**Product**
A self-driving tracked robot that straddles a tulip bed, recognises virus-sick plants and puts one drop of treatment into each.

**Who needs it, and why**
- We treat beds for growers under contract. Today people walk the rows, and there are too few of them.
- We build and repair our own machines and haul them from farm to farm.

**The field**
- Path centres lie 1,800 mm apart, and paths are 400 mm wide at the bottom.
- Plants stand in a strip 1.1 m wide along the middle of the bed, up to 400 mm above the path floor.
- The next beds' plants begin 1.25 m from our bed's middle.
- The drop goes into the plant's heart, 200 to 300 mm above the path floor as the season goes on.

**Work**
- At least 0.9 km/h without stopping, with a sick plant every 0.6 m anywhere in the strip.
- 12 hours without refuelling or charging.
- Mean ground pressure no more than 25 kPa.
- Turns on the spot at the headland.

**Transport**
- Fits a trailer deck of 4.2 x 2.5 m and climbs its 15 degree ramp.
- No more than 1,400 kg, ready to work.

**Supply and service**
- 230 V on board, with outlets for our service tools.
- Wear parts from catalogues, changed with hand tools.
- Ten seasons in rain, mud and fertiliser.

**Safety**
- Stops before it touches a person.
- Emergency stops to ISO 13850 at all four corners.

**Volume and cost**
- 30 machines a year.
- No more than €60,000 each in parts and shop time.
- No more than €40,000 of tooling for the whole machine.

## Design

**What the bed leaves me**

The paths fix the gauge at 1,800 mm, and the neighbours' plants keep the machine within 1.25 m of its middle. At the mass limit the weight is 13.7 kN, so 25 kPa asks for 0.55 m² of belt. A catalogue rubber track 230 mm wide then needs about 1.19 m on the ground, and I set sprocket and idler 1,190 mm apart. A wider belt could be shorter, but its drive shares the path. Bearings, belt and chain wheel together already take 300 of the 400 mm.

Three bays stand in line: engine in front, detection cameras between the tracks, treatment behind. I could save length by putting a camera only on the treating head, but it would see a plant too late to plan. With the cameras ahead, a plant travels at least 1,021 mm before the needle can reach it. That gives the computer 3.7 s at 0.277 m/s. A fourth camera on the head checks the aim.

**One drop without stopping**

A fixed row of nozzles has no moving axes. At 25 mm pitch, though, it needs more than 40 valves, and each would drag its drop across the plant. I choose one needle on a gantry that runs backwards as fast as the robot drives forwards, so the needle stands still over the soil.

Across the bed the head travels 1,300 mm. The needle sits 24 mm off the head's middle, so it reaches 626 mm to one side and 674 mm to the other. The strip needs 550, which leaves at least 76 mm for steering error.

Crossing the whole strip takes 1.1 m / 1.5 m/s, about 0.8 s with starting and stopping. The needle's 200 mm down and up take about 0.5 s at an estimated 0.8 m/s. With the dose that is 1.4 s, or 0.39 m of driving, against the 0.6 m allowed. The 500 mm stroke along the bed covers it.

Ball screws lose here: with a 20 mm lead they would turn at 4,500 rpm over 1.4 m and whip. Toothed belts do the job. A 400 W servo gives 1.27 N m x 5 x 0.9 on a 23.9 mm pulley radius, which is 239 N, and three times that for a moment. I estimate the moving gantry at 36 kg, so even the rated force brings it to 1.5 m/s in about a quarter of a second. A keyed 15 mm shaft keeps both ends of the beam in step. If control is lost, 36 x 1.5² / 2 = 41 J is shared by two hydraulic buffers of 41 J each.

A welded frame is not flat enough for ball rails. Each long rail therefore lies on a milled aluminium bar levelled on peelable shims. One foot of the beam is clamped to its carriage, and the other floats 2 mm each way.

The needle needs only two positions, so a 20 mm air cylinder replaces a third servo. At 6 bar it pulls back with 158 N. The lance is clamped by one screw and can be set 130 mm higher or 35 mm lower, so the tip ends between 165 and 330 mm above the path.

**Pulling 1,400 kg out of the path**

On a 15 degree ramp, with 15% rolling resistance, the tracks must pull 13.7 x (0.26 + 0.15) = 5.6 kN. Turning on the spot needs about 2.6 kN from each track, with a soil friction of 0.7.

A gearmotor straight on the sprocket would be simplest, but it is 565 mm long and would lie among the plants. I put it up in the engine bay and come down by roller chain. The 1.1 kW motor gives 7.4 N m. Through 28.7:1 that loads the gearbox with 212 N m, 318 at peak, against its 400. The 13 and 26 tooth chain wheels double it, and after losses the sprocket has 395 N m. On the belt's 107 mm pitch radius that is 3.7 kN a track, 7.4 kN in all. The chain pulls with 395 / 0.079 = 5 kN and breaks at 40. It runs in the open and will want oiling; a stainless guard parts the crop from it. A hand can still get in, so each chain needs a closed case, screwed on; its room beside the belt, and past the gearbox's base plate 3 mm from the chain, has to be worked out.

The idler sits on a fork pushed by an M20 screw, and runs back 50 mm so that a new belt can be levered on. Sprockets are plasma-cut from wear plate and welded to keyed hubs. Rollers and idlers are turned from C45, with sealed catalogue bearings.

**Twelve hours, and people in the way**

If the machine draws 3 kW on average, a battery must hold 36 kWh and weighs some 240 kg. A petrol generator weighs 85 kg, and its fuel 23. It also gives 230 V directly, for inverters, servo drives and two service outlets. The machine's own loads together take 25 A, or 31 A with both tracks at peak, from a 35 A source. The stainless tank takes 31 litres, about 15 hours at an estimated 2 litres an hour.

Fourteen ultrasonic sensors look round the machine. They, four stop buttons, the door switches and a contact pad on the front bumper act on a two-channel safety relay. The pad ends about 750 mm from the middle, short of the tracks, so in the tracks' lanes the sensors alone guard a person. Each track needs a contact pad of its own ahead of it, as wide as the belt, that yields further than the machine runs on after a touch. How low it can hang and still clear the ramp has to be worked out. The front pad must take up an estimated 42 mm of run-on, which a pad 30 mm thick can't. I make it 100 mm deep and order it to switch within 10 mm and to yield 60, against the 52 needed. It stands 60 mm ahead of the nose, or the nose would reach a person before the pad had yielded.

Power sits in the left cabinet and data in the right. Two energy chains carry leads and hoses to the beam and the head, and the last stretch to the needle is coiled.

**Thirty machines a year**

The tooling limit rules out injection moulding for panels over a metre long. Nose and rear covers are vacuum-formed from ASA, which asks for 3 degrees of draft and soft creases. The nose comes as a cap and two bonded cheeks, so that each leaves its tool. Doors, hatch and chain trays are laser-cut aluminium, bent or rolled without tools of their own.

The frame is mostly 50.8 mm square steel tube, sawn, welded and hot-dip galvanised inside and out. Bolted aluminium profile would need no zinc, but it has many joints to shake loose. Walls of 6.35 mm take an M6 thread directly, which saves inserts and costs weight. Pieces that span two welded members get oversize holes under wide washers.

The frame comes first, then the track units are bolted to the outer sides of its legs. Gearmotors and chains follow, then the engine bay, cabinets and gantry, and last the skin. The engine bay's floor and the crop guards go in from below. For service, the hatch opens over the engine, the side doors over the cabinets and the rear door over the gantry.

**Against the brief**

The model below doesn't yet have the changes I call for in this text. Those to the tracks' contact pads, the rear corners, the chains and the wear parts all hold up its release.

- **Bed:** met while it runs true. The gauge is 1,800 mm. The crop guards leave about 1.34 m for the 1.1 m strip, and the half width of 1.12 m clears the next beds' plants by 130 mm. The drive shaft ends only 15 mm inside the path's bed side, so the steering error it can stand is still to be worked out.
- **Crop height:** met by the fixed parts. The lowest rigid part over the strip, apart from the needle and what moves with it, is 475 mm up. The rubber curtains hang down to 258 mm and brush any plant taller than that. Set for hearts at 200 mm, the raised needle's tip stands at 400, level with the tallest plants, so whether it brushes them is to be tested, and the needle's stroke lengthened if it does.
- **Dose height:** met, 165 to 330 mm against 200 to 300.
- **Speed:** met, 1.0 km/h against 0.9. One plant every 0.6 m holds by calculation; the needle's speed is to be tested.
- **Twelve hours:** met on the estimated consumption, to be tested.
- **Ground pressure:** met, 22.9 kPa mean at 1,280 kg, and within 25 up to 1,395 kg.
- **Turning and ramp:** the pull is enough by calculation, 7.4 kN against 5.6. The rear covers' low corners clear about 17 degrees. On the 15 degree ramp that leaves only some 15 mm, so it is to be tested; if they touch, their hem must rise. The centre of mass must be found, to show that the robot can't tip there.
- **Trailer:** met, 3.70 x 2.24 m on 4.2 x 2.5.
- **Mass:** about 1,280 kg so far: 1,252 for the pieces, 23 for the fuel and 4 for the liquid. Leads, hoses, track pads, chain cases and the rear corners' guard come on top, with 120 kg left for them; they must be weighed before this counts as met.
- **230 V and outlets:** met, but only one outlet can be fully loaded, and only while the robot stands still.
- **Wear parts:** belts, bearings, chains and chain pinions are catalogue items. The large chain wheels are too, but they are welded to hubs of our own, and track sprockets, rollers and idlers are made to drawing. That target is missed in part. To meet it, track sprockets, rollers and idlers must be catalogue parts made for such a belt, and the chain wheels must sit on taper bushes; pull, speed and fit then have to be worked out again. Changing them with hand tools isn't shown: a puller for the pressed-in wheel bearings has to be tried.
- **Ten seasons:** to be tested, after the bearings' and welds' lives are calculated. The gantry's plain steel rails must become rustproof ones.
- **Person stop:** missed until the tracks' contact pads, the chains' cases and the rear corners' guard are worked out. The rest is to be tested: the sensors are set to act 600 mm away, and I estimate 42 mm of run-on. The sides and rear have no pad, yet in a turn the rear corners swing 2.5 times as fast as the belts; they need a guard worked out too.
- **Emergency stops:** one at each corner; the circuit is to be tested to ISO 13850. The yellow it wants behind each button isn't in the model yet.
- **Cost and tooling:** not costed; both need quotes at 30 a year before release. Formed panels, sawn tube and catalogue drives serve them.

design.py (build123d, millimetres) builds the pieces and their assembly, and ends with product, the parts list, where each made piece names the folder of its shop programs. Its other words: bodies: what moves as one, the first standing still; joins: how the copies of a body hold; joints: a tree, each at 0 in the pose drawn; stops: copies that meet at the end of a range; loops: pins that close a linkage; couples: gears, screws, belts and cables; rolls: how it runs on the floor; cables: drawn only; order: each copy with the way it comes from, and how far; show: about six seconds of the product at work; along: threaded on before the wire is fixed; yearly: how many are made in a year; spec: the ratings, loads, sizes and flows of such a product; drives: what moves each axis; tools: tool points with their payload. Part 1 of 8:

FILE: design.py
"""Selector180: a tracked robot that straddles a tulip bed and doses single sick plants.

x across the bed, y to the rear, z up. The left side is +x.
"""
import functools
import math

from build123d import *


X, Y, Z = Vector(1, 0, 0), Vector(0, 1, 0), Vector(0, 0, 1)
BASE = (Align.CENTER, Align.CENTER, Align.MIN)
TOP = (Align.CENTER, Align.CENTER, Align.MAX)
CUT = Mode.SUBTRACT
SIDES = (1, -1)  # left, right
HERE = Location()
PLACES = {}  # where the copies of each piece stand

# ---- Stock and holes. A hole of a thread's own diameter is tapped, and its screw goes in with medium thread-locker.
THIN, SKIN, SHEET, PLATE, HEAVY, THICK, SLAB = 1.52, 2.28, 3.04, 4.76, 6.35, 9.53, 12.7
RUBBER = 4
EDGE_BREAK = 0.3  # on the cut edges that a hand meets, where a piece is too large to tumble
CLEAR = {3: 3.4, 4: 4.5, 5: 5.5, 6: 6.6, 8: 9, 10: 11, 12: 13.5, 14: 15.5}
OVERSIZE = {5: 12, 6: 13, 12: 18}  # where a piece spans two members of the welded frame: each screw floats 3 every way, under a wide washer
PENNY, PLATE_WASHER, SEALING_WASHER, FOOT_WASHER = (6.4, 25, 1.6), (6.4, 25, 3), (5.3, 25, 2), (13, 30, 6)  # bore, outside, thickness

# ---- Outside
LENGTH, WIDTH, HEIGHT, GAUGE = 3698, 2240, 1530, 1800
SEAM, BOND = 3, 0.2  # gaps between panels: open, and glued
SHELL, COVER_SHELL = 5.3, 4.7  # walls of the formed nose and rear covers
CREASE = 20  # radius of their creases
DOOR_X, DOOR_FRONT, DOOR_REAR = 985, -950, 370
EAVE_X, EAVE_Z = 822, 1413
SHOULDER_Z, WAIST_Z = 1225, 610
HEM_X, HEM_Z = 860, 430

NOSE_Y, NOSE_R, NOSE_CORNER, CHEEK_R = -1800, 2600, 75, 1400
NOSE_FOOT = 328
NOSE_SEAM = -1590  # the nose is formed as a cap and two bonded cheeks
NOSE_RIM_X = 655  # inner edge of the rim under the hatch, as a cheek lies on its tool
BONNET_FRONT, BONNET_R = (-1735, 1184), 4500
BROW_Z, BROW_LEAN, BROW_R, BROW_CORNER = 1052, 27, 3300, 160  # the bevel over the front
FLANK_SLOPE = 22  # the bevel along the hatch
FLANK = ((DOOR_FRONT, 1415), (-1370, 1287), (-1720, 1070))  # its line at the eave's x
PEAK = (966, -1187, 1303)
ARCH_Y, ARCH_SLOPE, ARCH_R, ARCH_SWEEP = -1070, 37, 130, 56
MOUTH_X, MOUTH_Z, MOUTH_R, MOUTH_FLARE = 743, 718, 70, 4.5  # the opening for the bumper
LAMP_AT, LAMP_TURN, LAMP_RISE = (550, -1719, 984), 12, 6  # middle of a lamp's recess
LAMP_FLOOR, LAMP_INNER, RECESS_SLOPE, RECESS_R, LIP_R = 46, 140, 42, 8, 12
TAIL_AT, TAIL_TURN, TAIL_RISE = (748, -1675, 1012), 52, 24  # where the recess runs out round the corner
STOP_Y, STOP_Z, STOP_POCKET, STOP_DEPTH = -1520, 665, 70, 14

COVER_FLARE = 6  # the rear covers widen to the full width
COVER_TOP_SLOPE, COVER_PEAK = 19, (1013, 630, 1347)
ROOF_END = 1450
TAIL_KNEE, TAIL_FOOT = (1590, 1325), (1765, 560)  # the rear's line at the eave's x
COVER_BACK_TURN = 20
COVER_ARCH_Y, COVER_ARCH_SLOPE, COVER_SWEEP = 425, 41, -48
COVER_LOW, COVER_HIGH = (1028, 770, 256), (1120, 1645, 490)
COVER_HEM = ((372, HEM_Z), (665, 112), (1760, 455))
COVER_BLEND = 60  # radius of the two lower corners
DRAFT = 3

SONAR_Z = 825
SONAR_NOSE_X, SONAR_CORNER_TURN, SONAR_CHEEK_Y = 350, 46, -1306
SONAR_DOOR_Y, SONAR_DOOR_Z, SONAR_COVER = (-603, 173), 783, (1340, 750)


def sin(a):
    return math.sin(math.radians(a))


def cos(a):
    return math.cos(math.radians(a))


def tan(a):
    return math.tan(math.radians(a))


def spot(at, way, x=None):
    """A place whose z points along way: the seat of a screw's head, a sensor's face."""
    way = Vector(way).normalized()
    x = Vector(x) if x else (X if abs(way.X) < 0.9 else Y)
    return Plane(at, x_dir=x - way * x.dot(way), z_dir=way).location


def opposite(place):
    """The same place on the other side of the robot."""
    p = Plane(place)
    flip = lambda v: Vector(-v.X, v.Y, v.Z)
    return Plane(flip(p.origin), x_dir=-flip(p.x_dir), z_dir=flip(p.z_dir)).location


def both(places):
    places = list(places)
    return [*places, *map(opposite, places)]


def sunk(places, depth):
    return [p * Pos(0, 0, -depth) for p in places]


def behind(places, depth):
    """The nuts' places for screws through that depth."""
    return [p * Pos(0, 0, -depth) * Rot(180, 0, 0) for p in places]


def within(frame, places):
    """Places as the piece that stands at frame sees them."""
    return [frame.inverse() * p for p in places]


def carried(frames, places):
    return [f * p for f in frames for p in places]


def drills(places, d, depth, above=0):
    """Drill bodies, to be cut from a piece."""
    drill = Solid.make_cylinder(d / 2, depth + above, Plane.XY.offset(-depth))
    return [drill.moved(p) for p in places]


def bores(places, d):
    """Holes through the sheet that lies under each place."""
    return drills(places, d, 14, 2)


def grid(frame, xs, ys):
    return [frame * Pos(x, y) for x in xs for y in ys]


def mirrored(shape):
    with BuildPart() as part:
        add(shape)
        mirror(about=Plane.YZ, mode=Mode.REPLACE)
    return part.part


def facet(at, normal, inset=0):
    normal = Vector(normal).normalized()
    return Plane(Vector(at) - normal * inset, z_dir=normal)


def facet_through(a, b, c, outward, inset=0):
    normal = (Vector(b) - Vector(a)).cross(Vector(c) - Vector(a))
    return facet(a, normal if normal.dot(outward) > 0 else -normal, inset)


def creases(shape):
    """The edges where two faces meet at an angle."""
    faces = {}
    for face in shape.faces():
        for edge in face.edges():
            faces.setdefault(edge, []).append(face)
    return [e for e, f in faces.items() if len(f) == 2 and f[0].normal_at(e @ 0.5).get_angle(f[1].normal_at(e @ 0.5)) > 3]


def deburred(sheet, t, broken=chamfer):
    """The sheet with its outline broken on both faces, by a chamfer or a fillet."""
    with BuildPart() as part:
        add(sheet)
        holes = {e for face in faces() for wire in face.inner_wires() for e in wire.edges()}
        corners = edges().filter_by(GeomType.LINE).filter_by(lambda e: e.length < 1.1 * t)
        broken([e for e in creases(part.part) if e not in holes and e not in corners], EDGE_BREAK)
    return part.part


def slanted(points, way, radius=0, inset=0):
    """A long prism along way, through an outline of 3D points: straight runs with rounded corners, grown by inset."""
    plane = Plane(points[0], z_dir=way)
    with BuildPart() as prism:
        with BuildSketch(plane) as outline:
            with BuildLine():
                Polyline(*[tuple(plane.to_local_coords(Vector(p)))[:2] for p in points], close=True)
            make_face()
            if radius:
                fillet(outline.vertices(), radius)
            if inset:
                offset(amount=inset)
        extrude(amount=1500, both=True)
    return prism.part


def beside(points, t):
    """The line that runs t to the left of points."""
    line = [Vector(p) for p in points]
    lefts = [Z.cross((b - a).normalized()) for a, b in zip(line, line[1:])]
    return [p + (a + b) * (t / (1 + a.dot(b))) for p, a, b in zip(line, lefts[:1] + lefts, lefts + lefts[-1:])]


def strip(points, t, radius=None):
    """The section of a folded sheet: one face runs through points, the metal lies to the left of it."""
    radius = radius or bend_radius(t)
    line, other = [Vector(p) for p in points], beside(points, t)
    ways = [b - a for a, b in zip(line, line[1:])]
    with BuildSketch() as section:
        with BuildLine():
            Polyline(*line, *other[::-1], close=True)
        make_face()
        for k in range(1, len(line) - 1):
            left_turn = ways[k - 1].cross(ways[k]).Z > 0
            for corner, r in ((line[k], radius + t * left_turn), (other[k], radius + t * (not left_turn))):
                fillet(section.vertices().sort_by_distance(corner)[0], r)
    return section.sketch


def bend_radius(t):
    return math.ceil(1.25 * t)


def folded(points, t, start, end, plane=Plane.XZ, radius=None):
    """A folded sheet of one section, drawn on plane, from start to end along the axis that the plane leaves out."""
    along = Vector(*map(abs, plane.z_dir))
    with BuildPart() as sheet:
        with BuildSketch(Plane(along * start, plane.x_dir, plane.z_dir)):
            add(strip(points, t, radius))
        extrude(amount=end - start, dir=along)
    return sheet.part


def block(x0, x1, y0, y1, z0, z1):
    return Solid.make_box(abs(x1 - x0), abs(y1 - y0), abs(z1 - z0), Plane((min(x0, x1), min(y0, y1), min(z0, z1))))


def rod(start, way, d, length):
    return Solid.make_cylinder(d / 2, length, Plane(start, z_dir=way))


# ================================================================ Standard parts
PITCH = {3: 0.5, 4: 0.7, 5: 0.8, 6: 1, 8: 1.25, 10: 1.5, 12: 1.75, 16: 2, 20: 2.5}
CAP_HEAD = {3: (5.5, 2.5), 4: (7, 3), 5: (8.5, 4), 6: (10, 5), 8: (13, 6)}  # ISO 4762: across, key
BUTTON_HEAD = {4: (7.6, 2.2, 2.5), 5: (9.5, 2.75, 3), 6: (10.5, 3.3, 4)}  # ISO 7380: across, high, key
HEXAGON = {4: (7, 2.8, 3.2), 5: (8, 3.5, 4.7), 6: (10, 4, 5.2), 8: (13, 5.3, 6.8), 10: (16, 6.4, 8.4), 12: (18, 7.5, 10.8), 14: (21, 8.8, 12.8), 16: (24, 10, 14.8), 20: (30, 12.5, 18)}  # flats, head, nut
LOCK_NUT = {4: 5, 5: 6.2, 6: 7, 8: 9.2, 12: 14.4, 14: 17, 16: 19.6}  # with the nylon insert


def hexagon(flats, z0, z1):
    with BuildPart() as prism:
        with BuildSketch(Plane.XY.offset(z0)):
            RegularPolygon(flats / 2, 6, major_radius=False)
        extrude(amount=z1 - z0)
    return prism.part


def turned(*profile):
    """A body of revolution about z, from (radius, z) corners."""
    with BuildPart() as body:
        with BuildSketch(Plane.XZ):
            with BuildLine():
                Polyline(*profile, close=True)
            make_face()
        revolve(axis=Axis.Z)
    return body.part


def rounded_block(x0, x1, y0, y1, z0, z1, radius, axis=Axis.Z):
    body = block(x0, x1, y0, y1, z0, z1)
    return body.fillet(radius, body.edges().filter_by(axis) if axis else body.edges())


def make_cap_screw(d, length):
    across, key = CAP_HEAD[d]
    with BuildPart() as screw:
        Cylinder(across / 2, d, align=BASE)
        Cylinder(d / 2, length, align=TOP)
        add(hexagon(key, d / 2, d), mode=CUT)
    return screw.part


def make_button_screw(d, length):
    across, high, key = BUTTON_HEAD[d]
    with BuildPart() as screw:
        add(turned((0, 0), (across / 2, 0), (across / 2, high / 4), (key * 0.7, high), (0, high)))
        Cylinder(d / 2, length, align=TOP)
        add(hexagon(key, high / 3, high), mode=CUT)
    return screw.part


def make_bolt(d, length):
    with BuildPart() as bolt:
        add(hexagon(HEXAGON[d][0], 0, HEXAGON[d][1]))
        Cylinder(d / 2, length, align=TOP)
    return bolt.part


def make_set_screw(d, length):
    with BuildPart() as screw:
        Cylinder(d / 2, length, align=TOP)
        add(hexagon(d / 2, -d / 2, 0), mode=CUT)
    return screw.part


def make_stud(d, length):
    with BuildPart() as stud:
        Cylinder(d / 2, length, align=TOP)
    return stud.part


def make_nut(d, flats=None, high=None):
    with BuildPart() as nut:
        add(hexagon(flats or HEXAGON[d][0], 0, high or HEXAGON[d][2]))
        Hole(d / 2)
    return nut.part


def make_lock_nut(d):
    flats, _, high = HEXAGON[d]
    with BuildPart() as nut:
        add(hexagon(flats, 0, high))
        Cylinder(0.47 * flats, LOCK_NUT[d], align=BASE)
        Hole(d / 2)
    return nut.part


def make_thin_nut(d):
    return make_nut(d, high=d / 2)


def make_flange_bolt(length):
    """DIN 6921, M6."""
    with BuildPart() as bolt:
        add([turned((0, -length), (3, -length), (3, 0), (7.1, 0), (7.1, 1.1), (4.5, 2.2), (0, 2.2)), hexagon(10, 0, 6.6)])
    return bolt.part


def make_ring(bore, outside, high):
    with BuildPart() as ring:
        Cylinder(outside / 2, high, align=BASE)
        Hole(bore / 2)
    return ring.part


def make_key(width, height, length):
    """DIN 6885 A: it lies along z, its underside on x = 0."""
    with BuildPart() as key:
        with BuildSketch(Plane.YZ):
            SlotOverall(length, width, rotation=90)
        extrude(amount=height)
    return key.part


# Oval flange bearings: length, width, bolt spacing, bolt hole, flange, housing, ring's start, ring's end, bore, ring
UCFL207 = (161, 90, 130, 16, 14, 34, 1.5, 44.4, 35, 47.5)
UCFL202 = (113, 60, 90, 12, 11, 25.5, 2.3, 33.3, 15, 29)


def make_bearing_housing(size):
    length, width, spacing, hole, flange, high, *_, ring = size
    with BuildPart() as housing:
        with BuildSketch():
            Circle(width / 2)
            with GridLocations(spacing, 1, 2, 1):
                Circle((length - spacing) / 2)
            make_hull()
        extrude(amount=flange)
        add(turned((0, flange), (width / 2 - 2, flange), (width / 2 - 4, high), (0, high)))
        Hole(ring / 2 + 0.05)
        with GridLocations(spacing, 1, 2, 1):
            Hole(hole / 2)
    return housing.part


def make_bearing_insert(size):
    *_, start, end, bore, ring = size
    with BuildPart() as insert:
        with Locations((0, 0, start)):
            Cylinder(ring / 2, end - start, align=BASE)
        Hole(bore / 2)
        add(drills([bearing_screw(size, ring)], 5, ring / 2), mode=CUT)
    return insert.part


def bearing_screw(size, across):
    return spot((across / 2, 0, size[7] - 4), X)


def bearing_bolts(size):
    return grid(Pos(0, 0, size[4]), (-size[2] / 2, size[2] / 2), (0,))


def thread(d, start, end, male=False, pitch=None):
    return {"male": male, "d": d, "pitch": pitch or PITCH[d], "from": list(start), "to": list(end)}


def tapped(places, d, depth):
    return [thread(d, p.position, (p * Pos(0, 0, -depth)).position) for p in places]


# ================================================================ The skin
NOSE_CENTRE = Vector(0, NOSE_Y + NOSE_R)
CHEEK_CENTRE = Vector(DOOR_X - CHEEK_R, DOOR_FRONT + 10)
BONNET = RadiusArc(BONNET_FRONT, (DOOR_FRONT, EAVE_Z), BONNET_R)  # the top's line, as (y, z)
BONNET_CENTRE = Vector(0, BONNET.arc_center.X, BONNET.arc_center.Y)
HEM_WAY = (HEM_X - DOOR_X, HEM_Z - WAIST_Z)


def on_front(x, z, proud=0):
    way = Vector(x / NOSE_R, -math.sqrt(1 - (x / NOSE_R) ** 2))
    return spot(NOSE_CENTRE + way * (NOSE_R + proud) + Z * z, way)


def on_cheek(y, z, proud=0):
    rise = (y - CHEEK_CENTRE.Y) / CHEEK_R
    way = Vector(math.sqrt(1 - rise ** 2), rise)
    return spot(CHEEK_CENTRE + way * (CHEEK_R + proud) + Z * z, way, Y)


def on_bonnet(x, y, proud=0):
    rise = (y - BONNET_CENTRE.Y) / BONNET_R
    way = Vector(0, rise, math.sqrt(1 - rise ** 2))
    return spot(BONNET_CENTRE + way * (BONNET_R + proud) + X * x, way)


def on_cover(y, z, proud=0):
    way = Vector(cos(COVER_FLARE), -sin(COVER_FLARE))
    return spot(Vector(DOOR_X + (y - DOOR_REAR) * tan(COVER_FLARE), y, z) + way * proud, way, Y)


def nose_plan(inset):
    with BuildSketch() as plan:
        with Locations(NOSE_CENTRE):
            Circle(NOSE_R - inset)
        with Locations(CHEEK_CENTRE, (-CHEEK_CENTRE.X, CHEEK_CENTRE.Y)) as centres:
            places = centres.locations
        for place in places:
            with Locations(place):
                Circle(CHEEK_R - inset, mode=Mode.INTERSECT)
        with Locations((0, DOOR_FRONT + 10)):
            Rectangle(WIDTH, LENGTH, align=(Align.CENTER, Align.MAX), mode=Mode.INTERSECT)
        fillet(plan.vertices().sort_by(Axis.Y)[:2], NOSE_CORNER - inset)
    return plan.sketch


def on_corner(turn, z):
    centre = nose_plan(0).edges().filter_by(lambda e: e.center().X > 0).sort_by(SortBy.RADIUS)[0].arc_center
    way = Vector(cos(turn), -sin(turn))
    return spot(centre + way * NOSE_CORNER + Z * z, way, Z)


def nose_bevel(inset):
    """The left half of the bevel between the upright walls and the top."""
    lean = Vector(0, sin(BROW_LEAN), cos(BROW_LEAN))
    inward = Vector(0, cos(BROW_LEAN), -sin(BROW_LEAN))
    slope = Plane((EAVE_X, 0, FLANK[0][1]), x_dir=Y, z_dir=(cos(FLANK_SLOPE), 0, -sin(FLANK_SLOPE)))
    flank = Edge.make_three_point_arc(*[tuple(slope.to_local_coords(Vector(EAVE_X, y, z)))[:2] for y, z in FLANK])
    with BuildPart() as bevel:
        with BuildSketch(Plane(Vector(0, NOSE_Y, BROW_Z) + inward * BROW_R, x_dir=X, z_dir=lean)):
            Circle(BROW_R - inset)
        extrude(amount=2000, both=True)
        with BuildSketch(slope):
            with Locations(Location(flank.arc_center, -90)):
                Circle(flank.radius - inset)
        extrude(amount=2000, both=True, mode=Mode.INTERSECT)
        with Locations((-50, NOSE_Y - 500, NOSE_FOOT - 100)):
            Box(1500, 1500, 1500, align=Align.MIN, mode=Mode.INTERSECT)
        fillet(bevel.edges().filter_by(GeomType.BSPLINE).sort_by(SortBy.LENGTH)[-1], BROW_CORNER - inset)
    return bevel.part


def recess(place, half_height, inset, inner=None, outer=None):
    """A flat-floored hollow with sloping sides, open along the place's z."""
    a = RECESS_SLOPE
    walls = [((0, half_height, 0), (0, sin(a), -cos(a))), ((0, -half_height, 0), (0, -sin(a), -cos(a))), ((0, 0, 0), (0, 0, -1))]
    if inner:
        walls.append(((-inner, 0, 0), (-sin(a), 0 if outer else -0.2, -cos(a))))
    if outer:
        walls.append(((outer, 0, 0), (sin(a), 0, -cos(a))))
    with BuildPart() as hollow:
        Box(900, 500, 240)
        for at, normal in walls:
            split(bisect_by=facet(at, normal, -inset), keep=Keep.BOTTOM)
        fillet([e for e in hollow.edges() if e.bounding_box().min.Z < 1 and abs(e.center().X) < 449], RECESS_R + inset)
    return hollow.part.moved(place)


LAMP = spot(LAMP_AT, (sin(LAMP_TURN), -cos(LAMP_TURN), 0)) * Rot(0, 0, LAMP_RISE)
LAMP_TAIL = spot(TAIL_AT, (sin(TAIL_TURN), -cos(TAIL_TURN), 0)) * Rot(0, 0, TAIL_RISE)
FRONT_STOP = on_cheek(STOP_Y, STOP_Z, -STOP_DEPTH)


@functools.cache
def nose_half(inset):
    """The left half of the nose as a solid, running a little past its trimmed edges."""
    foot = NOSE_FOOT - 40
    run = (WAIST_Z + 400) / tan(ARCH_SLOPE)
    arch = [(DOOR_X, y, z) for y, z in ((ARCH_Y, WAIST_Z), (0, WAIST_Z), (0, -400), (ARCH_Y - run, -400))]
    with BuildPart() as nose:
        extrude(nose_plan(inset).moved(Pos(0, 0, foot)), amount=EAVE_Z)
        add(nose_bevel(inset), mode=Mode.INTERSECT)
        with Locations(BONNET_CENTRE):
            Cylinder(BONNET_R - inset, WIDTH, rotation=(0, 90, 0), mode=Mode.INTERSECT)
        split(bisect_by=facet_through(PEAK, (EAVE_X, DOOR_FRONT, EAVE_Z), (DOOR_X, DOOR_FRONT, SHOULDER_Z), X, inset), keep=Keep.BOTTOM)
        add(slanted(arch, (HEM_WAY[0], ARCH_SWEEP, HEM_WAY[1]), ARCH_R, inset), mode=CUT)
        split(bisect_by=facet((0, DOOR_FRONT + 5, 0), Y), keep=Keep.BOTTOM)
        trimmed = lambda e: e.bounding_box().min.Y > DOOR_FRONT + 4 or e.bounding_box().max.Z < foot + 1 or e.bounding_box().max.X < 0
        fillet([e for e in creases(nose.part) if not trimmed(e)], CREASE - inset)
        add([recess(LAMP, LAMP_FLOOR / 2, inset, LAMP_INNER), recess(LAMP_TAIL, LAMP_FLOOR / 2, inset)], mode=CUT)
        add(recess(FRONT_STOP, STOP_POCKET / 2, inset, STOP_POCKET / 2, STOP_POCKET / 2), mode=CUT)
        fillet([e for e in creases(nose.part) if not trimmed(e)], LIP_R - inset)
        split(bisect_by=Plane.YZ)
    return nose.part


def cover_facets(inset):
    eave = Vector(EAVE_X, DOOR_REAR, EAVE_Z)
    top, knee, foot = (Vector(EAVE_X, *p) for p in ((ROOF_END, EAVE_Z), TAIL_KNEE, TAIL_FOOT))
    wrap = Vector(cos(COVER_BACK_TURN), -sin(COVER_BACK_TURN), 0)
    return [facet(on_cover(DOOR_REAR, 0).position, Plane(on_cover(0, 0)).z_dir, inset),
            facet(eave, (sin(COVER_TOP_SLOPE), 0, cos(COVER_TOP_SLOPE)), inset),
            facet_through(eave, (DOOR_X, DOOR_REAR, SHOULDER_Z), COVER_PEAK, X, inset),
            facet_through(top, knee, (COVER_HIGH[0], ROOF_END + 30, SHOULDER_Z + 85), Z, inset),
            facet_through(knee, foot, knee + wrap, Y, inset),
            facet_through(COVER_LOW, COVER_HIGH, (HEM_X + 15, *COVER_HEM[1]), -Z, inset)]


@functools.cache
def cover_body(inset):
    """The left rear cover as a solid, running a little past its trimmed edges."""
    inner, front = EAVE_X - 30, DOOR_REAR + SEAM - 1
    run = (WAIST_Z + 400) / tan(COVER_ARCH_SLOPE)
    arch = [(DOOR_X, y, z) for y, z in ((COVER_ARCH_Y, WAIST_Z), (-600, WAIST_Z), (-600, -400), (COVER_ARCH_Y + run, -400))]
    hem = [Vector(HEM_X, *p) for p in COVER_HEM]
    with BuildPart() as cover:
        with Locations((inner, front, 0)):
            Box(WIDTH / 2, LENGTH / 2, HEIGHT, align=Align.MIN)
        for plane in cover_facets(inset):
            split(bisect_by=plane, keep=Keep.BOTTOM)
        add(slanted(arch, (HEM_WAY[0], COVER_SWEEP, HEM_WAY[1]), ARCH_R / 2, inset), mode=CUT)
        for a, b in zip(hem, hem[1:]):  # the underside returns to the skirt, with draft
            down = (b - a).cross(X).normalized()
            split(bisect_by=facet(a, down * cos(DRAFT) + X * sin(DRAFT), inset), keep=Keep.BOTTOM)
        trimmed = lambda e: e.bounding_box().max.Y < front + 1 or e.bounding_box().max.X < inner + 1
        corner = lambda box: box.max.Z < (WAIST_Z if box.min.Y > COVER_HIGH[1] else HEM_Z - COVER_BLEND)
        fillet([e for e in creases(cover.part) if corner(e.bounding_box()) and not trimmed(e)], COVER_BLEND - inset)
        fillet([e for e in creases(cover.part) if not trimmed(e)], CREASE - inset)
    return cover.part


def mouth(inset):
    """The opening for the bumper; its wall returns to the seam, with draft."""
    with BuildPart() as opening:
        for y in (NOSE_Y - 20, NOSE_SEAM + 40):
            grow = inset / cos(DRAFT) - (y - NOSE_Y) * tan(DRAFT)
            half = MOUTH_X
            with BuildSketch(Plane.XZ.offset(-y)) as outline:
                Polygon((-half, MOUTH_Z), (-half - MOUTH_Z * tan(MOUTH_FLARE), 0), (half + MOUTH_Z * tan(MOUTH_FLARE), 0), (half, MOUTH_Z), align=None)
                offset(amount=grow, kind=Kind.INTERSECTION)
                fillet(outline.vertices().group_by(Axis.Y)[-1], MOUTH_R + grow)
        loft(ruled=True)
    return opening.part


@functools.cache
def cap_body(inset):
    with BuildPart() as cap:
        add(nose_half(inset))
        split(bisect_by=facet((0, NOSE_SEAM + 20, 0), Y), keep=Keep.BOTTOM)
        add(mouth(inset), mode=CUT)
        lip = [e for e in creases(cap.part) if e.bounding_box().max.Z < MOUTH_Z + 10 and e.bounding_box().max.Y < NOSE_SEAM - 45
               and e.bounding_box().max.X > 1 and e.bounding_box().max.Z > NOSE_FOOT]
        fillet(lip, LIP_R - inset)
        mirror(about=Plane.YZ)
    return cap.part


def arch_trim():
    """What the router takes off a cheek at the wheel arch."""
    corner = ARCH_Y + ARCH_SWEEP
    run = HEM_Z / tan(ARCH_SLOPE)
    with BuildSketch(Plane.YZ) as trim:
        Polygon((corner - run, 0), (DOOR_FRONT + 100, 0), (DOOR_FRONT + 100, HEM_Z), (corner, HEM_Z), align=None)
        fillet(trim.vertices().sort_by_distance((corner, HEM_Z))[0], ARCH_R)
    return trim.sketch


# ================================================================ Sizes of the inside
# ---- Frame
TUBE, TUBE_R = 50.8, 7
TUBE_WALL, LIGHT_WALL = HEAVY, 5  # one diameter of thread for M6 and for M5
HALF, WIDE = TUBE / 2, 2 * TUBE
VENT, VENT_END = 10.5, 55  # for the zinc bath
FRAME_X, RAIL_X, KNEE_X, KNEE_Z = 870, 775, 790, 1270
SILL_LOW = WAIST_Z
SILL_Z, SILL_TOP = SILL_LOW + HALF, SILL_LOW + TUBE
ROOF_Z = 1410
TOP_Z = ROOF_Z - HALF
PORTALS = FRONT_PORTAL, MID_PORTAL, REAR_PORTAL = -925, 345, 1420
FRONT_Y, CORNER_Y, ENGINE_Y, BACK_Y = -1555, -1310, -1250, 1665
FRONT_HALF = FRAME_X - (CORNER_Y - FRONT_Y)
INSIDE_X = FRAME_X - HALF
GUARD_Y, GUARD_Z, GUARD_HALF, GUARD_POST_X = FRONT_Y - TUBE, 790, 675, 580
BRACE_TOP, BRACE_FOOT = (FRAME_X, FRONT_PORTAL - HALF, 1205), (640, GUARD_Y + HALF, GUARD_Z)
LEG_X, LEG_YS, LEG_LOW = 750, (-690, 110), 120
CAMERA_Y, LAMP_YS = -290, (-540, -40)
BRACKET_ZS = (720, 1000)

# ---- Tracks: rubber track 230 x 48 x 64
TRACK_X, TRACK_W, LINK, LINKS = GAUGE / 2, 230, 48, 64
LUG, CARCASS, CORD = 16, 16, 7  # the cords lie CORD outside the inner face
TEETH = 14
WHEEL_R = TEETH * LINK / (2 * math.pi) - CORD
AXLE_Z = WHEEL_R + CARCASS + LUG
SPROCKET_Y, IDLER_Y, CARRIER_Y = -890, 300, -280
ROLLER_R, ROLLER_YS = 55, (-620, -385, -150, 85)
ROLLER_Z, CARRIER_Z = CARCASS + LUG + ROLLER_R, 285  # the carrier roller clears the tension sleeve by 10 at the least
BEAM_HALF, BEAM_LOW, BEAM_TOP, BEAM_FRONT, BEAM_WEB, BEAM_REAR = 68.5, 55, 190, -975, -760, 200
BEAM_INSIDE = BEAM_HALF - HEAVY
PAD, PAD_H, PAD_L, FOOT_BOLTS = 19.05, 76.2, 185, (146, 36)
FOOT_Z = LEG_LOW + HALF
PAD_X = TRACK_X - BEAM_HALF - PAD
CHAIN_X, CHAIN_PITCH, CHAIN_LINKS, PINION_TEETH, WHEEL_TEETH, CHAIN_LEAN = 744, 19.05, 92, 13, 26, 18.5  # ISO 606 12B-1 with heavy plates: it breaks at 8 times the rated pull of 5 kN
CHAIN_ROLLER, CHAIN_INSIDE, CHAIN_PLATE = 12.07, 11.68, 2.4
PINION_R, CHAIN_WHEEL_R = (CHAIN_PITCH / 2 / sin(180 / n) for n in (PINION_TEETH, WHEEL_TEETH))
CHAIN_SPAN = 689.4  # gives CHAIN_LINKS
GEAR_Y, GEAR_Z = SPROCKET_Y - CHAIN_SPAN * sin(CHAIN_LEAN), AXLE_Z + CHAIN_SPAN * cos(CHAIN_LEAN)
GEAR_RATIO, GEAR_FOOT, GEAR_FLANGE = 28.7, 90, 20
GEARBOX = spot((CHAIN_X - 14, GEAR_Y, GEAR_Z), X, Y)  # its z is the output shaft, its y points up
GEAR_STUDS = [(GEARBOX.position.X - back, GEAR_Y + side * 85) for back in (35, 165) for side in SIDES]

# ---- Gantry but for the beams and the head
BEARER_Z = 800
BEARER_TOP = BEARER_Z + HALF
GANTRY_Y, GANTRY_STROKE, HEAD_STROKE, NEEDLE_STROKE = 870, 500, 1300, 200
RAIL_H, RUNNER_H, RUNNER_L, RUNNER_HOLES, RAIL_SINK = 17.5, 30, 77.5, (36, 32), 8.5  # profile rail 20
LONG_GUIDE, CROSS_GUIDE = (660, 60), (1420, 120)  # each rail's length and the pitch of its screws; it runs on past the buffers' stroke
SEAT, SHIM, SEAT_STATIONS, SEAT_SINK = (800, 38.1, 12), (30, 36, 1), (-345, -150, 150, 345), 8  # each long rail lies on a milled bar, levelled on laminated shims
BUFFER_D, BUFFER_L, BUFFER_STROKE, BUFFER_Z, BUFFER_NUT = 20, 94, 12.7, RUNNER_H + THICK / 2, 6  # hydraulic, 41 J each; the coasting gantry brings 21 J to each
BRACKET_AT, BRACKET_SCREWS = 30, grid(Pos(0, 0, HEAVY), (56, 78), (0,))  # from a buffer's button
SHAFT_Y, SHAFT_Z, RETURN_Y, BELT_X = 480, 815, 1280, 775
BELT_PITCH, PULLEY_TEETH, BELT_W = 5, 30, 15  # HTD 5M
PULLEY_R = PULLEY_TEETH * BELT_PITCH / (2 * math.pi)
SHAFT_PAD_X, RETURN_X = INSIDE_X - SLAB, INSIDE_X - THICK
SERVO_X, SERVO_FOOT = 640, SHAFT_Z - (BEARER_Z - HALF)

# ---- Where the screws sit
ROOF_TOP = ROOF_Z + SKIN
ROOF_PANELS = ((DOOR_FRONT, CAMERA_Y - 1), (CAMERA_Y + 1, MID_PORTAL - 1), (MID_PORTAL + 1, ROOF_END - 1))
ROOF_SCREWS = [both(spot((RAIL_X, y, ROOF_TOP), Z) for y in ys) for ys in ((-700, -360), (-220, 120), (420, 880, 1350))]
BULKHEAD_Y = FRONT_PORTAL + HALF
BULKHEAD_SCREWS = [spot((x, BULKHEAD_Y + THIN, z), Y) for x in (-650, 0, 650) for z in (SILL_Z, TOP_Z)]
CHEEK_BOLTS = [spot((FRAME_X, FRONT_PORTAL - HALF - SHEET, z), -Y) for z in BRACKET_ZS]
COVER_BOLTS = [[spot((FRAME_X, y + HALF + SHEET, z), Y) for z in BRACKET_ZS] for y in (MID_PORTAL, REAR_PORTAL)]
CAP_BRACKETS = both([on_front(240, GUARD_Z + HALF, -SHELL)])
CAP_REACH = 178
CAP_BOLTS = [p * Pos(0, SHEET, -CAP_REACH) * Rot(-90, 0, 0) for p in CAP_BRACKETS]
BUMPER_BOLTS = [spot((x, FRONT_Y, SILL_LOW - PLATE), -Z) for x in (-480, -160, 160, 480)]
WASHER = PENNY[2]
CURTAIN_Y = FRONT_Y + HALF
CURTAIN_SCREWS = [spot((x, CURTAIN_Y + RUBBER + WASHER, SILL_Z), Y) for x in (-500, -250, 0, 250, 500)]
CURTAIN_LOW, CURTAIN_HALF, CURTAIN_WING = 258, 570, (700, -1010)
WING_WAY = (Vector(CURTAIN_WING) - Vector(CURTAIN_HALF, CURTAIN_Y)).normalized()
WING_RAIL, WING_RAIL_AT = (590, 45), 345  # each wing hangs on a bar under two cross tubes
CURTAIN_RAIL = spot(Vector(CURTAIN_HALF, CURTAIN_Y, SILL_LOW - WING_RAIL[1] / 2) + WING_WAY * WING_RAIL_AT, Z.cross(WING_WAY), Z)
WING_SCREWS = grid(CURTAIN_RAIL * Pos(0, 0, RUBBER + WASHER), (-3,), (-165, 55, 275))
FLOOR_SCREWS = [spot((x, y, SILL_LOW - THIN), -Z) for y in (ENGINE_Y, FRONT_PORTAL) for x in (-450, 0, 450)]
REAR_BUMPER_BOLTS = [spot((x, BACK_Y, SILL_TOP + SHEET), Z) for x in (-700, -250, 250, 700)]
APRON_Y, APRON_LOW = BACK_Y + 12, 475
APRON_SCREWS = [spot((x, APRON_Y + RUBBER + WASHER, APRON_LOW + 20), Y) for x in (-750, -450, -150, 150, 450, 750)]
SKIRT_SCREWS = [spot((INSIDE_X - THIN, y, SILL_Z), -X) for y in (760, 1070, 1380)]
CROP_GUARD_SCREWS = [spot((LEG_X - HALF - THIN, y, z), -X) for y in LEG_YS for z in (380, 500)]
FOOT_SCREWS = grid(HERE, [s * FOOT_BOLTS[0] / 2 for s in SIDES], [s * FOOT_BOLTS[1] / 2 for s in SIDES])
MOUNTS = [spot((x, y, SILL_TOP + THICK), Z) for x in (-330, 200) for y in (FRONT_Y, ENGINE_Y)]
DUCT_BOLTS = [spot((x, y, SILL_TOP + THIN), Z) for x in (380, 500) for y in (FRONT_Y, ENGINE_Y)]
EARTH_LUG = 1
EARTH_BOLT = spot((285, ENGINE_Y, SILL_TOP + 2 * EARTH_LUG), Z)
BATTERY_X = -40
BATTERY_BOLTS = [spot((BATTERY_X + s * 118, GUARD_Y, GUARD_Z + HALF + THIN), Z) for s in SIDES]
TANK_AT = (-400, 1145)
TANK_BOLTS = [spot((TANK_AT[0] + s * 110, FRONT_PORTAL - HALF - PLATE, TOP_Z), -Y) for s in SIDES]
TRUNK, TRUNK_WALL = 40, 2
TOP_TRUNK = spot((260, FRONT_PORTAL - 5, ROOF_Z - TUBE), -Z)
TRUNK_SCREWS = grid(Pos(0, 0, TRUNK_WALL), (-250, 250), (0,))
CABINET_X, CABINET_Y, CABINET = 600, sum(LEG_YS) / 2, (230, 880, 560)
CABINET_BOLTS = [spot((CABINET_X + dx, y, SILL_TOP + 1.5), Z) for dx in (70, 170) for y in LEG_YS]
COMPRESSOR, RECEIVER = both([spot((300, LEG_YS[0], SILL_TOP), Z)])
COMPRESSOR_BOLTS = grid(COMPRESSOR * Pos(0, 0, 5), (-110, 110), (0,))
CAMERAS = [spot((x, CAMERA_Y, ROOF_Z - TUBE), -Z) for x in (-430, 0, 430)]
CAMERA_BOLTS = grid(Pos(0, 0, SHEET), (-18, 18), (0,))
CROP_LAMPS = [spot((x, y, ROOF_Z - TUBE), -Z) for y in (*LAMP_YS, REAR_PORTAL) for x in (-310, 310)]
CROP_LAMP_SCREWS = grid(Pos(0, 0, 3), (-260, 260), (0,))
CABLE_CLAMP, CABLE_WAYS, CABLE_WAY_Z = (88, 12, 20), (-25, -15, -5, 5, 15, 25), 12
CABLE_CLAMP_SCREWS = grid(Pos(0, 0, CABLE_CLAMP[2]), (-36, 36), (0,))
RETURN_SLOT, RETURN_TRAVEL, CLAMP_WASHER = 10, 20, 3  # the return plates slide to tension the long belts
RETURN_BOLTS = [spot((INSIDE_X - THICK - CLAMP_WASHER, RETURN_Y + s * 50, BEARER_Z), -X) for s in SIDES]
LONG_RAIL = spot((FRAME_X, GANTRY_Y, BEARER_TOP + SHIM[2] + SEAT[2]), Z, Y)
SEAT_SCREWS = grid(Pos(0, 0, -SEAT_SINK), SEAT_STATIONS, (0,))
LONG_TRAY_Z = 1075
LONG_TRAY_SCREWS = [spot((SKIN - INSIDE_X, y, LONG_TRAY_Z - 30), X) for y in (MID_PORTAL, REAR_PORTAL)]


def rail_screws(guide):
    length, pitch = guide
    count = math.ceil(length / pitch)
    return [Pos((k - (count - 1) / 2) * pitch, 0, RAIL_H - RAIL_SINK) for k in range(count)]


def stroke_ends(reach):
    """Under each buffer's button, with x pointing away from the carriage."""
    return [Rot(0, 0, a) * Pos(reach + 0.1, 0, 0) for a in (0, 180)]


# A hinge's place: the origin on its pin, x along the pin, y over the fixed leaf, z up from that leaf.
LEAF, LEAF_W, LEAF_L, KNUCKLE, LEAF_HOLES = 3, 48, 70, 6, (40, 35)
HINGE_Z = ROOF_TOP + KNUCKLE
DOOR_SLOPE = math.degrees(math.atan2(EAVE_Z - SHOULDER_Z, DOOR_X - EAVE_X))
BACK_SLOPE = math.degrees(math.atan2(EAVE_Z - TAIL_KNEE[1], TAIL_KNEE[0] - ROOF_END))
pin_offset = lambda slope: (KNUCKLE - (HINGE_Z - EAVE_Z) * cos(slope)) / sin(slope)  # so that the free leaf lies on its door
DOOR_STRUT_YS, BACK_STRUT_X = (-850, 270), 700  # each door's hinges straddle its ribs, which take the struts' push straight to them
HATCH_HINGES = [spot((x, DOOR_FRONT - 5, HINGE_Z + PLATE), Z, X) for x in (-480, 480)]
DOOR_HINGES = [spot((EAVE_X + pin_offset(DOOR_SLOPE), y - s * THICK / 2, HINGE_Z), Z, Y) for y, s in zip(DOOR_STRUT_YS, SIDES)]
BACK_HINGES = [spot((-s * (BACK_STRUT_X + THICK / 2), ROOF_END + pin_offset(BACK_SLOPE), HINGE_Z), Z, -X) for s in SIDES]
LEAF_SCREWS = grid(Pos(0, 0, LEAF - KNUCKLE), (-LEAF_HOLES[0] / 2, LEAF_HOLES[0] / 2), (LEAF_HOLES[1],))
HINGES = [*HATCH_HINGES, *both(DOOR_HINGES), *BACK_HINGES]


# ================================================================ Welded frame, hot-dip galvanised
def member(start, end, across, start_face=None, end_face=None, width=TUBE):
    """A tube from start to end: its place (z along it, x across), length, width, and the normals of slanted ends."""
    start, end = Vector(start), Vector(end)
    return spot(start, end - start, across), (end - start).length, width, (start_face, end_face)


def mitre(a, b, c):
    return (Vector(b) - Vector(a)).normalized() + (Vector(c) - Vector(b)).normalized()


def frame_tube(tube, *holes, vents=1, wall=TUBE_WALL):
    """holes: (places, thread), in the wall under each place. vents: the side, along the tube's y."""
    place, length, width, faces = tube
    with BuildPart() as part:
        with BuildSketch(Plane.XY.offset(-TUBE)):
            RectangleRounded(width, TUBE, TUBE_R)
            RectangleRounded(width - 2 * wall, TUBE - 2 * wall, TUBE_R - wall, mode=CUT)
        extrude(amount=length + 2 * TUBE)
        for z, face, keep in zip((0, length), faces, (Keep.TOP, Keep.BOTTOM)):
            normal = Plane(place).to_local_coords(place.position + Vector(face)) if face else Z
            split(bisect_by=facet((0, 0, z), normal if normal.Z > 0 else -normal), keep=keep)
        along = (VENT_END, length - VENT_END) if length > 4 * VENT_END else (length / 2,)
        add(drills([spot((0, vents * HALF, z), Y * vents) for z in along], VENT, HALF / 2), mode=CUT)
        for places, d in holes:
            add(drills(within(place, places), d, HALF), mode=CUT)
    return part.part


def cross(y, z, half=INSIDE_X, width=TUBE):
    return member((-half, y, z), (half, y, z), Y, width=width)


def near(places, y0, y1):
    return [p for p in places if y0 < p.position.Y < y1]


CORNER = ((FRAME_X, 0, SILL_Z), (FRAME_X, CORNER_Y, SILL_Z), (FRONT_HALF, FRONT_Y, SILL_Z), (0, FRONT_Y, SILL_Z))
KNEE = ((FRAME_X, 0, SILL_TOP), (FRAME_X, 0, KNEE_Z), (KNEE_X, 0, TOP_Z), (0, 0, TOP_Z))
flipped = lambda v: (-v.X, v.Y, v.Z)
SILL = member(CORNER[1], (FRAME_X, BACK_Y + HALF, SILL_Z), X, mitre(*CORNER[:3]))
CORNER_TUBE = member(CORNER[1], CORNER[2], Z, mitre(*CORNER[:3]), mitre(*CORNER[1:]))
FRONT_TUBE = member((-FRONT_HALF, FRONT_Y, SILL_Z), CORNER[2], Y, flipped(mitre(*CORNER[1:])), mitre(*CORNER[1:]))
ENGINE_BEARER, BULKHEAD_TUBE, BACK_TUBE = (cross(y, SILL_Z) for y in (ENGINE_Y, FRONT_PORTAL, BACK_Y))
LEG_BEARERS = [cross(y, SILL_Z, width=WIDE) for y in LEG_YS]
POST = member(KNEE[0], KNEE[1], Y, None, mitre(*KNEE[:3]))
KNEE_TUBE = member(KNEE[1], KNEE[2], Y, mitre(*KNEE[:3]), mitre(*KNEE[1:]))
TOP_TUBES = [member((-KNEE_X, y, TOP_Z), (KNEE_X, y, TOP_Z), Y, flipped(mitre(*KNEE[1:])), mitre(*KNEE[1:])) for y in PORTALS]
ROOF_RAILS = [member((RAIL_X, a + HALF, TOP_Z), (RAIL_X, b - HALF, TOP_Z), X) for a, b in zip(PORTALS, PORTALS[1:])]
CAMERA_BAR, LAMP_BAR = (cross(y, TOP_Z, RAIL_X - HALF) for y in (CAMERA_Y, LAMP_YS[0]))
GANTRY_BEARER = member((FRAME_X, MID_PORTAL + HALF, BEARER_Z), (FRAME_X, REAR_PORTAL - HALF, BEARER_Z), X)
GUARD_RAIL = cross(GUARD_Y, GUARD_Z, GUARD_HALF)
GUARD_POST = member((GUARD_POST_X, FRONT_Y, SILL_TOP), (GUARD_POST_X, FRONT_Y, GUARD_Z + HALF), X)
BRACE = member(BRACE_TOP, BRACE_FOOT, (Vector(BRACE_FOOT) - Vector(BRACE_TOP)).cross(Z), Y, Y)
BRACE_TRUNK = BRACE[0] * spot((0, -HALF, BRACE[1] / 2), -Y, Z)
LEG = member((LEG_X, LEG_YS[0], LEG_LOW), (LEG_X, LEG_YS[0], SILL_LOW), Y, width=WIDE)
LEG_STUB = member((LEG_X + HALF, LEG_YS[0], FOOT_Z), (PAD_X - THICK, LEG_YS[0], FOOT_Z), Y, width=WIDE)
AT_PORTALS = [Pos(0, y, 0) for y in PORTALS]
AT_LEGS = [Pos(0, y - LEG_YS[0], 0) for y in LEG_YS]
HINGE_SCREWS = carried(HINGES, LEAF_SCREWS)
LEFT = lambda places: [p for p in places if p.position.X > 0]


def make_sill():
    return frame_tube(SILL, (SKIRT_SCREWS, 6))


def make_corner_tube():
    return frame_tube(CORNER_TUBE)


def make_front_tube():
    return frame_tube(FRONT_TUBE, (BUMPER_BOLTS, 6), (CURTAIN_SCREWS, 6), (near(MOUNTS, -LENGTH, CORNER_Y), CLEAR[8]), (near(DUCT_BOLTS, -LENGTH, CORNER_Y), 6), vents=-1)


def make_engine_bearer():
    return frame_tube(ENGINE_BEARER, (near(MOUNTS, CORNER_Y, 0), CLEAR[8]), ([*near(DUCT_BOLTS, CORNER_Y, 0), EARTH_BOLT, *FLOOR_SCREWS[:3]], 6), vents=-1)


def make_bulkhead_tube():
    return frame_tube(BULKHEAD_TUBE, (BULKHEAD_SCREWS[::2] + FLOOR_SCREWS[3:], 6), vents=-1)


def make_back_tube():
    return frame_tube(BACK_TUBE, (REAR_BUMPER_BOLTS, 6), vents=-1)


def make_leg_bearer():
    return frame_tube(LEG_BEARERS[0], (near(both(CABINET_BOLTS), -LENGTH, CABINET_Y), 6), (both(COMPRESSOR_BOLTS), 6), vents=-1)


def make_post():
    return frame_tube(POST, ([spot((FRAME_X, s * HALF, z), Y * s) for s in SIDES for z in BRACKET_ZS] + [spot((INSIDE_X, 0, LONG_TRAY_SCREWS[0].position.Z), -X)], 6))


def make_knee():
    return frame_tube(KNEE_TUBE, wall=LIGHT_WALL)


def make_front_top_tube():
    return frame_tube(TOP_TUBES[0], (BULKHEAD_SCREWS[1::2], 6), (TANK_BOLTS, 6), (carried([TOP_TRUNK], TRUNK_SCREWS), 4), (carried(HATCH_HINGES, LEAF_SCREWS), 5), vents=-1)


def make_middle_top_tube():
    return frame_tube(TOP_TUBES[1], vents=-1, wall=LIGHT_WALL)


def make_rear_top_tube():
    return frame_tube(TOP_TUBES[2], (carried(BACK_HINGES, LEAF_SCREWS), 5), (carried(CROP_LAMPS[4:], CROP_LAMP_SCREWS), 5), vents=-1, wall=LIGHT_WALL)


def make_front_roof_rail():
    return frame_tube(ROOF_RAILS[0], (LEFT(ROOF_SCREWS[0] + ROOF_SCREWS[1]), 5), (carried(DOOR_HINGES, LEAF_SCREWS), 5), wall=LIGHT_WALL)


def make_rear_roof_rail():
    return frame_tube(ROOF_RAILS[1], (LEFT(ROOF_SCREWS[2]), 5), wall=LIGHT_WALL)


def make_camera_bar():
    return frame_tube(CAMERA_BAR, (carried(CAMERAS, CAMERA_BOLTS), 5), vents=-1, wall=LIGHT_WALL)


def make_lamp_bar():
    return frame_tube(LAMP_BAR, (carried(CROP_LAMPS[:2], CROP_LAMP_SCREWS), 5), vents=-1, wall=LIGHT_WALL)


def make_gantry_bearer():
    return frame_tube(GANTRY_BEARER, (carried([LONG_RAIL], SEAT_SCREWS), 6),
                      ([spot((FRAME_X + s * HALF, p.position.Y, BEARER_Z), X * s) for p in RETURN_BOLTS for s in SIDES], 6))


def make_guard_rail():
    return frame_tube(GUARD_RAIL, (CAP_BOLTS, 6), (BATTERY_BOLTS, 6), vents=-1)


def make_guard_post():
    return frame_tube(GUARD_POST, wall=LIGHT_WALL)


def make_brace():
    return frame_tube(BRACE, (carried([BRACE_TRUNK], TRUNK_SCREWS), 4), wall=LIGHT_WALL)


def make_leg():
    with BuildPart() as leg:
        add(frame_tube(LEG, (CROP_GUARD_SCREWS[:2], 6)))
        chamfer(faces().sort_by(Axis.Z)[0].edges(), EDGE_BREAK)  # its open lower end
    return leg.part


def make_leg_stub():
    return frame_tube(LEG_STUB, vents=-1)


def plate(length, width, t, *holes, corner=6):
    """A flat plate about its middle, its top on z = 0. holes: (places, diameter)."""
    with BuildPart() as part:
        with BuildSketch():
            RectangleRounded(length, width, corner)
        extrude(amount=-t)
        for places, d in holes:
            with Locations(*[tuple(p.position)[:2] for p in places]):
                Hole(d / 2)
    return part.part


FEET = both(spot((PAD_X - THICK, y, FOOT_Z), -X, Y) for y in LEG_YS)
GEAR_PLATE = spot((GEARBOX.position.X - 100, (ENGINE_Y + FRONT_PORTAL) / 2, SILL_TOP), Z)
VESSEL_PLATE = spot((-530, (FRONT_Y + ENGINE_Y) / 2, SILL_TOP), Z)
VESSEL_BOLTS = grid(Pos(0, 0, 8), (-62, 62), (-100, 100))
SHAFT_PAD, RETURN_PLATE = spot((SHAFT_PAD_X, SHAFT_Y, SHAFT_Z), -X, Y), spot((RETURN_X, RETURN_Y, SHAFT_Z), -X, Y)
SERVO_SHELF = spot(((SERVO_X - 45 + FRAME_X) / 2, SHAFT_Y, BEARER_Z - HALF), Z)
SERVO_BOLTS = grid(spot((SERVO_X, SHAFT_Y, BEARER_Z - HALF - THICK), -Z), (-22, 22), (-28, 28))
STAND_X = BELT_X - 40  # a third bearing stands inboard of the right pulley, as the servo's gear does on the left: the belt's 717 N tilt the pulley by less than 0.05 degrees
SHAFT_STAND, STAND_SHELF = spot((-STAND_X, SHAFT_Y, SHAFT_Z), X, Y), spot((-(STAND_X - 10 + FRAME_X) / 2, SHAFT_Y, BEARER_Z - HALF), Z)
SHAFT_PAD_SIZE = (125, 62)
SOCKET_BOX = spot((20, FRONT_PORTAL - HALF - HEAVY, 1190), -Y)
SOCKET_HANGERS = [SOCKET_BOX * Pos(s * 140, (ROOF_Z - 8 - SOCKET_BOX.position.Z) - 160, 0) for s in SIDES]

SOCKET_SCREWS = grid(SOCKET_BOX * Pos(0, 0, 4), (-140, 140), (-70, 70))
APRON_RAIL = spot((0, APRON_Y, (APRON_LOW + SILL_LOW) / 2), Y)
HATCH_TAB, DOOR_TAB = (222, 1327), (112, 1200)  # a strut's pin: how far out from its roof tube, and how high. Shut, each strut points nearly through its hinge
LATCH_Z, LATCH_Y, LATCH_REACH, LATCH_CAM, LATCH_BITE = 805, -305, DOOR_X - FRAME_X - HALF + 0.3, 65, 51  # the keeper begins LATCH_BITE from the spindle
KEEPER_TOP = LATCH_Z - LATCH_BITE
DOOR_LATCH = spot((DOOR_X, LATCH_Y, LATCH_Z), X, Y)
DOOR_KEEPER = spot((FRAME_X + HALF + PLATE, LATCH_Y, (KEEPER_TOP + SILL_LOW + 10) / 2), X, Y)
SWITCH = (40, 26, 12)  # behind each keeper, it senses the latch's cam: shut and locked
SWITCH_AT = Pos(0, -LATCH_CAM - 4 - SWITCH[1] / 2, 0.3 - LATCH_REACH) * Rot(180, 0, 0)
SWITCH_HOLES = grid(HERE, (-12, 12), (0,))


def make_foot_plate():
    return plate(PAD_L, PAD_H, THICK, (FOOT_SCREWS, OVERSIZE[12]))


def make_gear_plate():
    return plate(200, FRONT_PORTAL - ENGINE_Y - TUBE, SLAB, (within(GEAR_PLATE, [Pos(x, y, 0) for x, y in GEAR_STUDS]), 12))


def make_vessel_plate():
    return plate(170, ENGINE_Y - FRONT_Y - TUBE, THICK, (VESSEL_BOLTS, 6))


def make_shaft_pad():
    return plate(*SHAFT_PAD_SIZE, SLAB, (bearing_bolts(UCFL202), 10))


def make_stand_shelf():
    return plate(FRAME_X - STAND_X + 10, SHAFT_PAD_SIZE[0] + 20, HEAVY)


def make_shaft_stand():
    """The shaft is lowered into its slot."""
    length, height = SHAFT_PAD_SIZE
    with BuildPart() as stand:
        with BuildSketch():
            with Locations((0, -SERVO_FOOT)):
                Rectangle(length, SERVO_FOOT + height / 2, align=(Align.CENTER, Align.MIN))
            fillet(vertices().group_by(Axis.Y)[-1], 6)
            with Locations((0, height / 2)):
                SlotCenterToCenter(height, UCFL202[8] + 8, rotation=90, mode=CUT)
        extrude(amount=-SLAB)
        add(drills(sunk(bearing_bolts(UCFL202), UCFL202[4]), 10, SLAB), mode=CUT)
    return stand.part


def make_return_plate():
    with BuildPart() as slide:
        add(plate(160, 64, THICK, ([HERE], 8)))
        with BuildSketch():
            with Locations(*[tuple(p.position)[:2] for p in within(RETURN_PLATE, RETURN_BOLTS)]):
                SlotCenterToCenter(RETURN_TRAVEL, RETURN_SLOT)
        extrude(amount=-THICK, mode=CUT)
    return slide.part


def make_mount_pad():
    return plate(50, 40, THICK, ([HERE], 8))


def make_servo_shelf():
    return plate(FRAME_X - SERVO_X + 45, 90, THICK, (within(SERVO_SHELF, SERVO_BOLTS), CLEAR[6]))


def make_socket_hanger():
    return plate(36, 320, HEAVY, (within(SOCKET_HANGERS[0], SOCKET_SCREWS[2:]), 6))


def make_curtain_rail():
    return plate(*WING_RAIL[::-1], HEAVY, (within(CURTAIN_RAIL, WING_SCREWS), 6), corner=3)


def make_apron_rail():
    return plate(1560, SILL_LOW - APRON_LOW, HEAVY, (within(APRON_RAIL, APRON_SCREWS), 6))


def make_strut_tab(reach, pin_z):
    """It reaches out from under a roof tube; the origin is at its pin, x points outward and y up."""
    with BuildPart() as tab:
        with BuildSketch():
            Circle(13)
            with Locations((-reach, ROOF_Z - TUBE - pin_z)):
                Rectangle(36, 36, align=(Align.CENTER, Align.MAX))
            make_hull()
        extrude(amount=HEAVY / 2, both=True)
        Hole(3)
    return tab.part


def make_door_keeper():
    return plate(90, KEEPER_TOP - SILL_LOW - 10, PLATE, (within(DOOR_KEEPER, carried([DOOR_LATCH * SWITCH_AT], SWITCH_HOLES)), 4))


PLACES["Left sill"] = [SILL[0]]
PLACES["Right sill"] = [opposite(SILL[0])]
PLACES["Corner tube"] = both([CORNER_TUBE[0]])
PLACES["Front tube"] = [FRONT_TUBE[0]]
PLACES["Engine bearer"] = [ENGINE_BEARER[0]]
PLACES["Bulkhead tube"] = [BULKHEAD_TUBE[0]]
PLACES["Back tube"] = [BACK_TUBE[0]]
PLACES["Leg bearer"] = [tube[0] for tube in LEG_BEARERS]
PLACES["Post"] = both(carried(AT_PORTALS, [POST[0]]))
PLACES["Knee"] = both(carried(AT_PORTALS, [KNEE_TUBE[0]]))
PLACES["Front top tube"] = [TOP_TUBES[0][0]]
PLACES["Middle top tube"] = [TOP_TUBES[1][0]]
PLACES["Rear top tube"] = [TOP_TUBES[2][0]]
PLACES["Left front roof rail"] = [ROOF_RAILS[0][0]]
PLACES["Right front roof rail"] = [opposite(ROOF_RAILS[0][0])]
PLACES["Rear roof rail"] = both([ROOF_RAILS[1][0]])
PLACES["Camera bar"] = [CAMERA_BAR[0]]
PLACES["Lamp bar"] = [Pos(0, y - LAMP_YS[0], 0) * LAMP_BAR[0] for y in LAMP_YS]
PLACES["Gantry bearer"] = both([GANTRY_BEARER[0]])
PLACES["Guard rail"] = [GUARD_RAIL[0]]
PLACES["Guard post"] = both([GUARD_POST[0]])
PLACES["Left brace"] = [BRACE[0]]
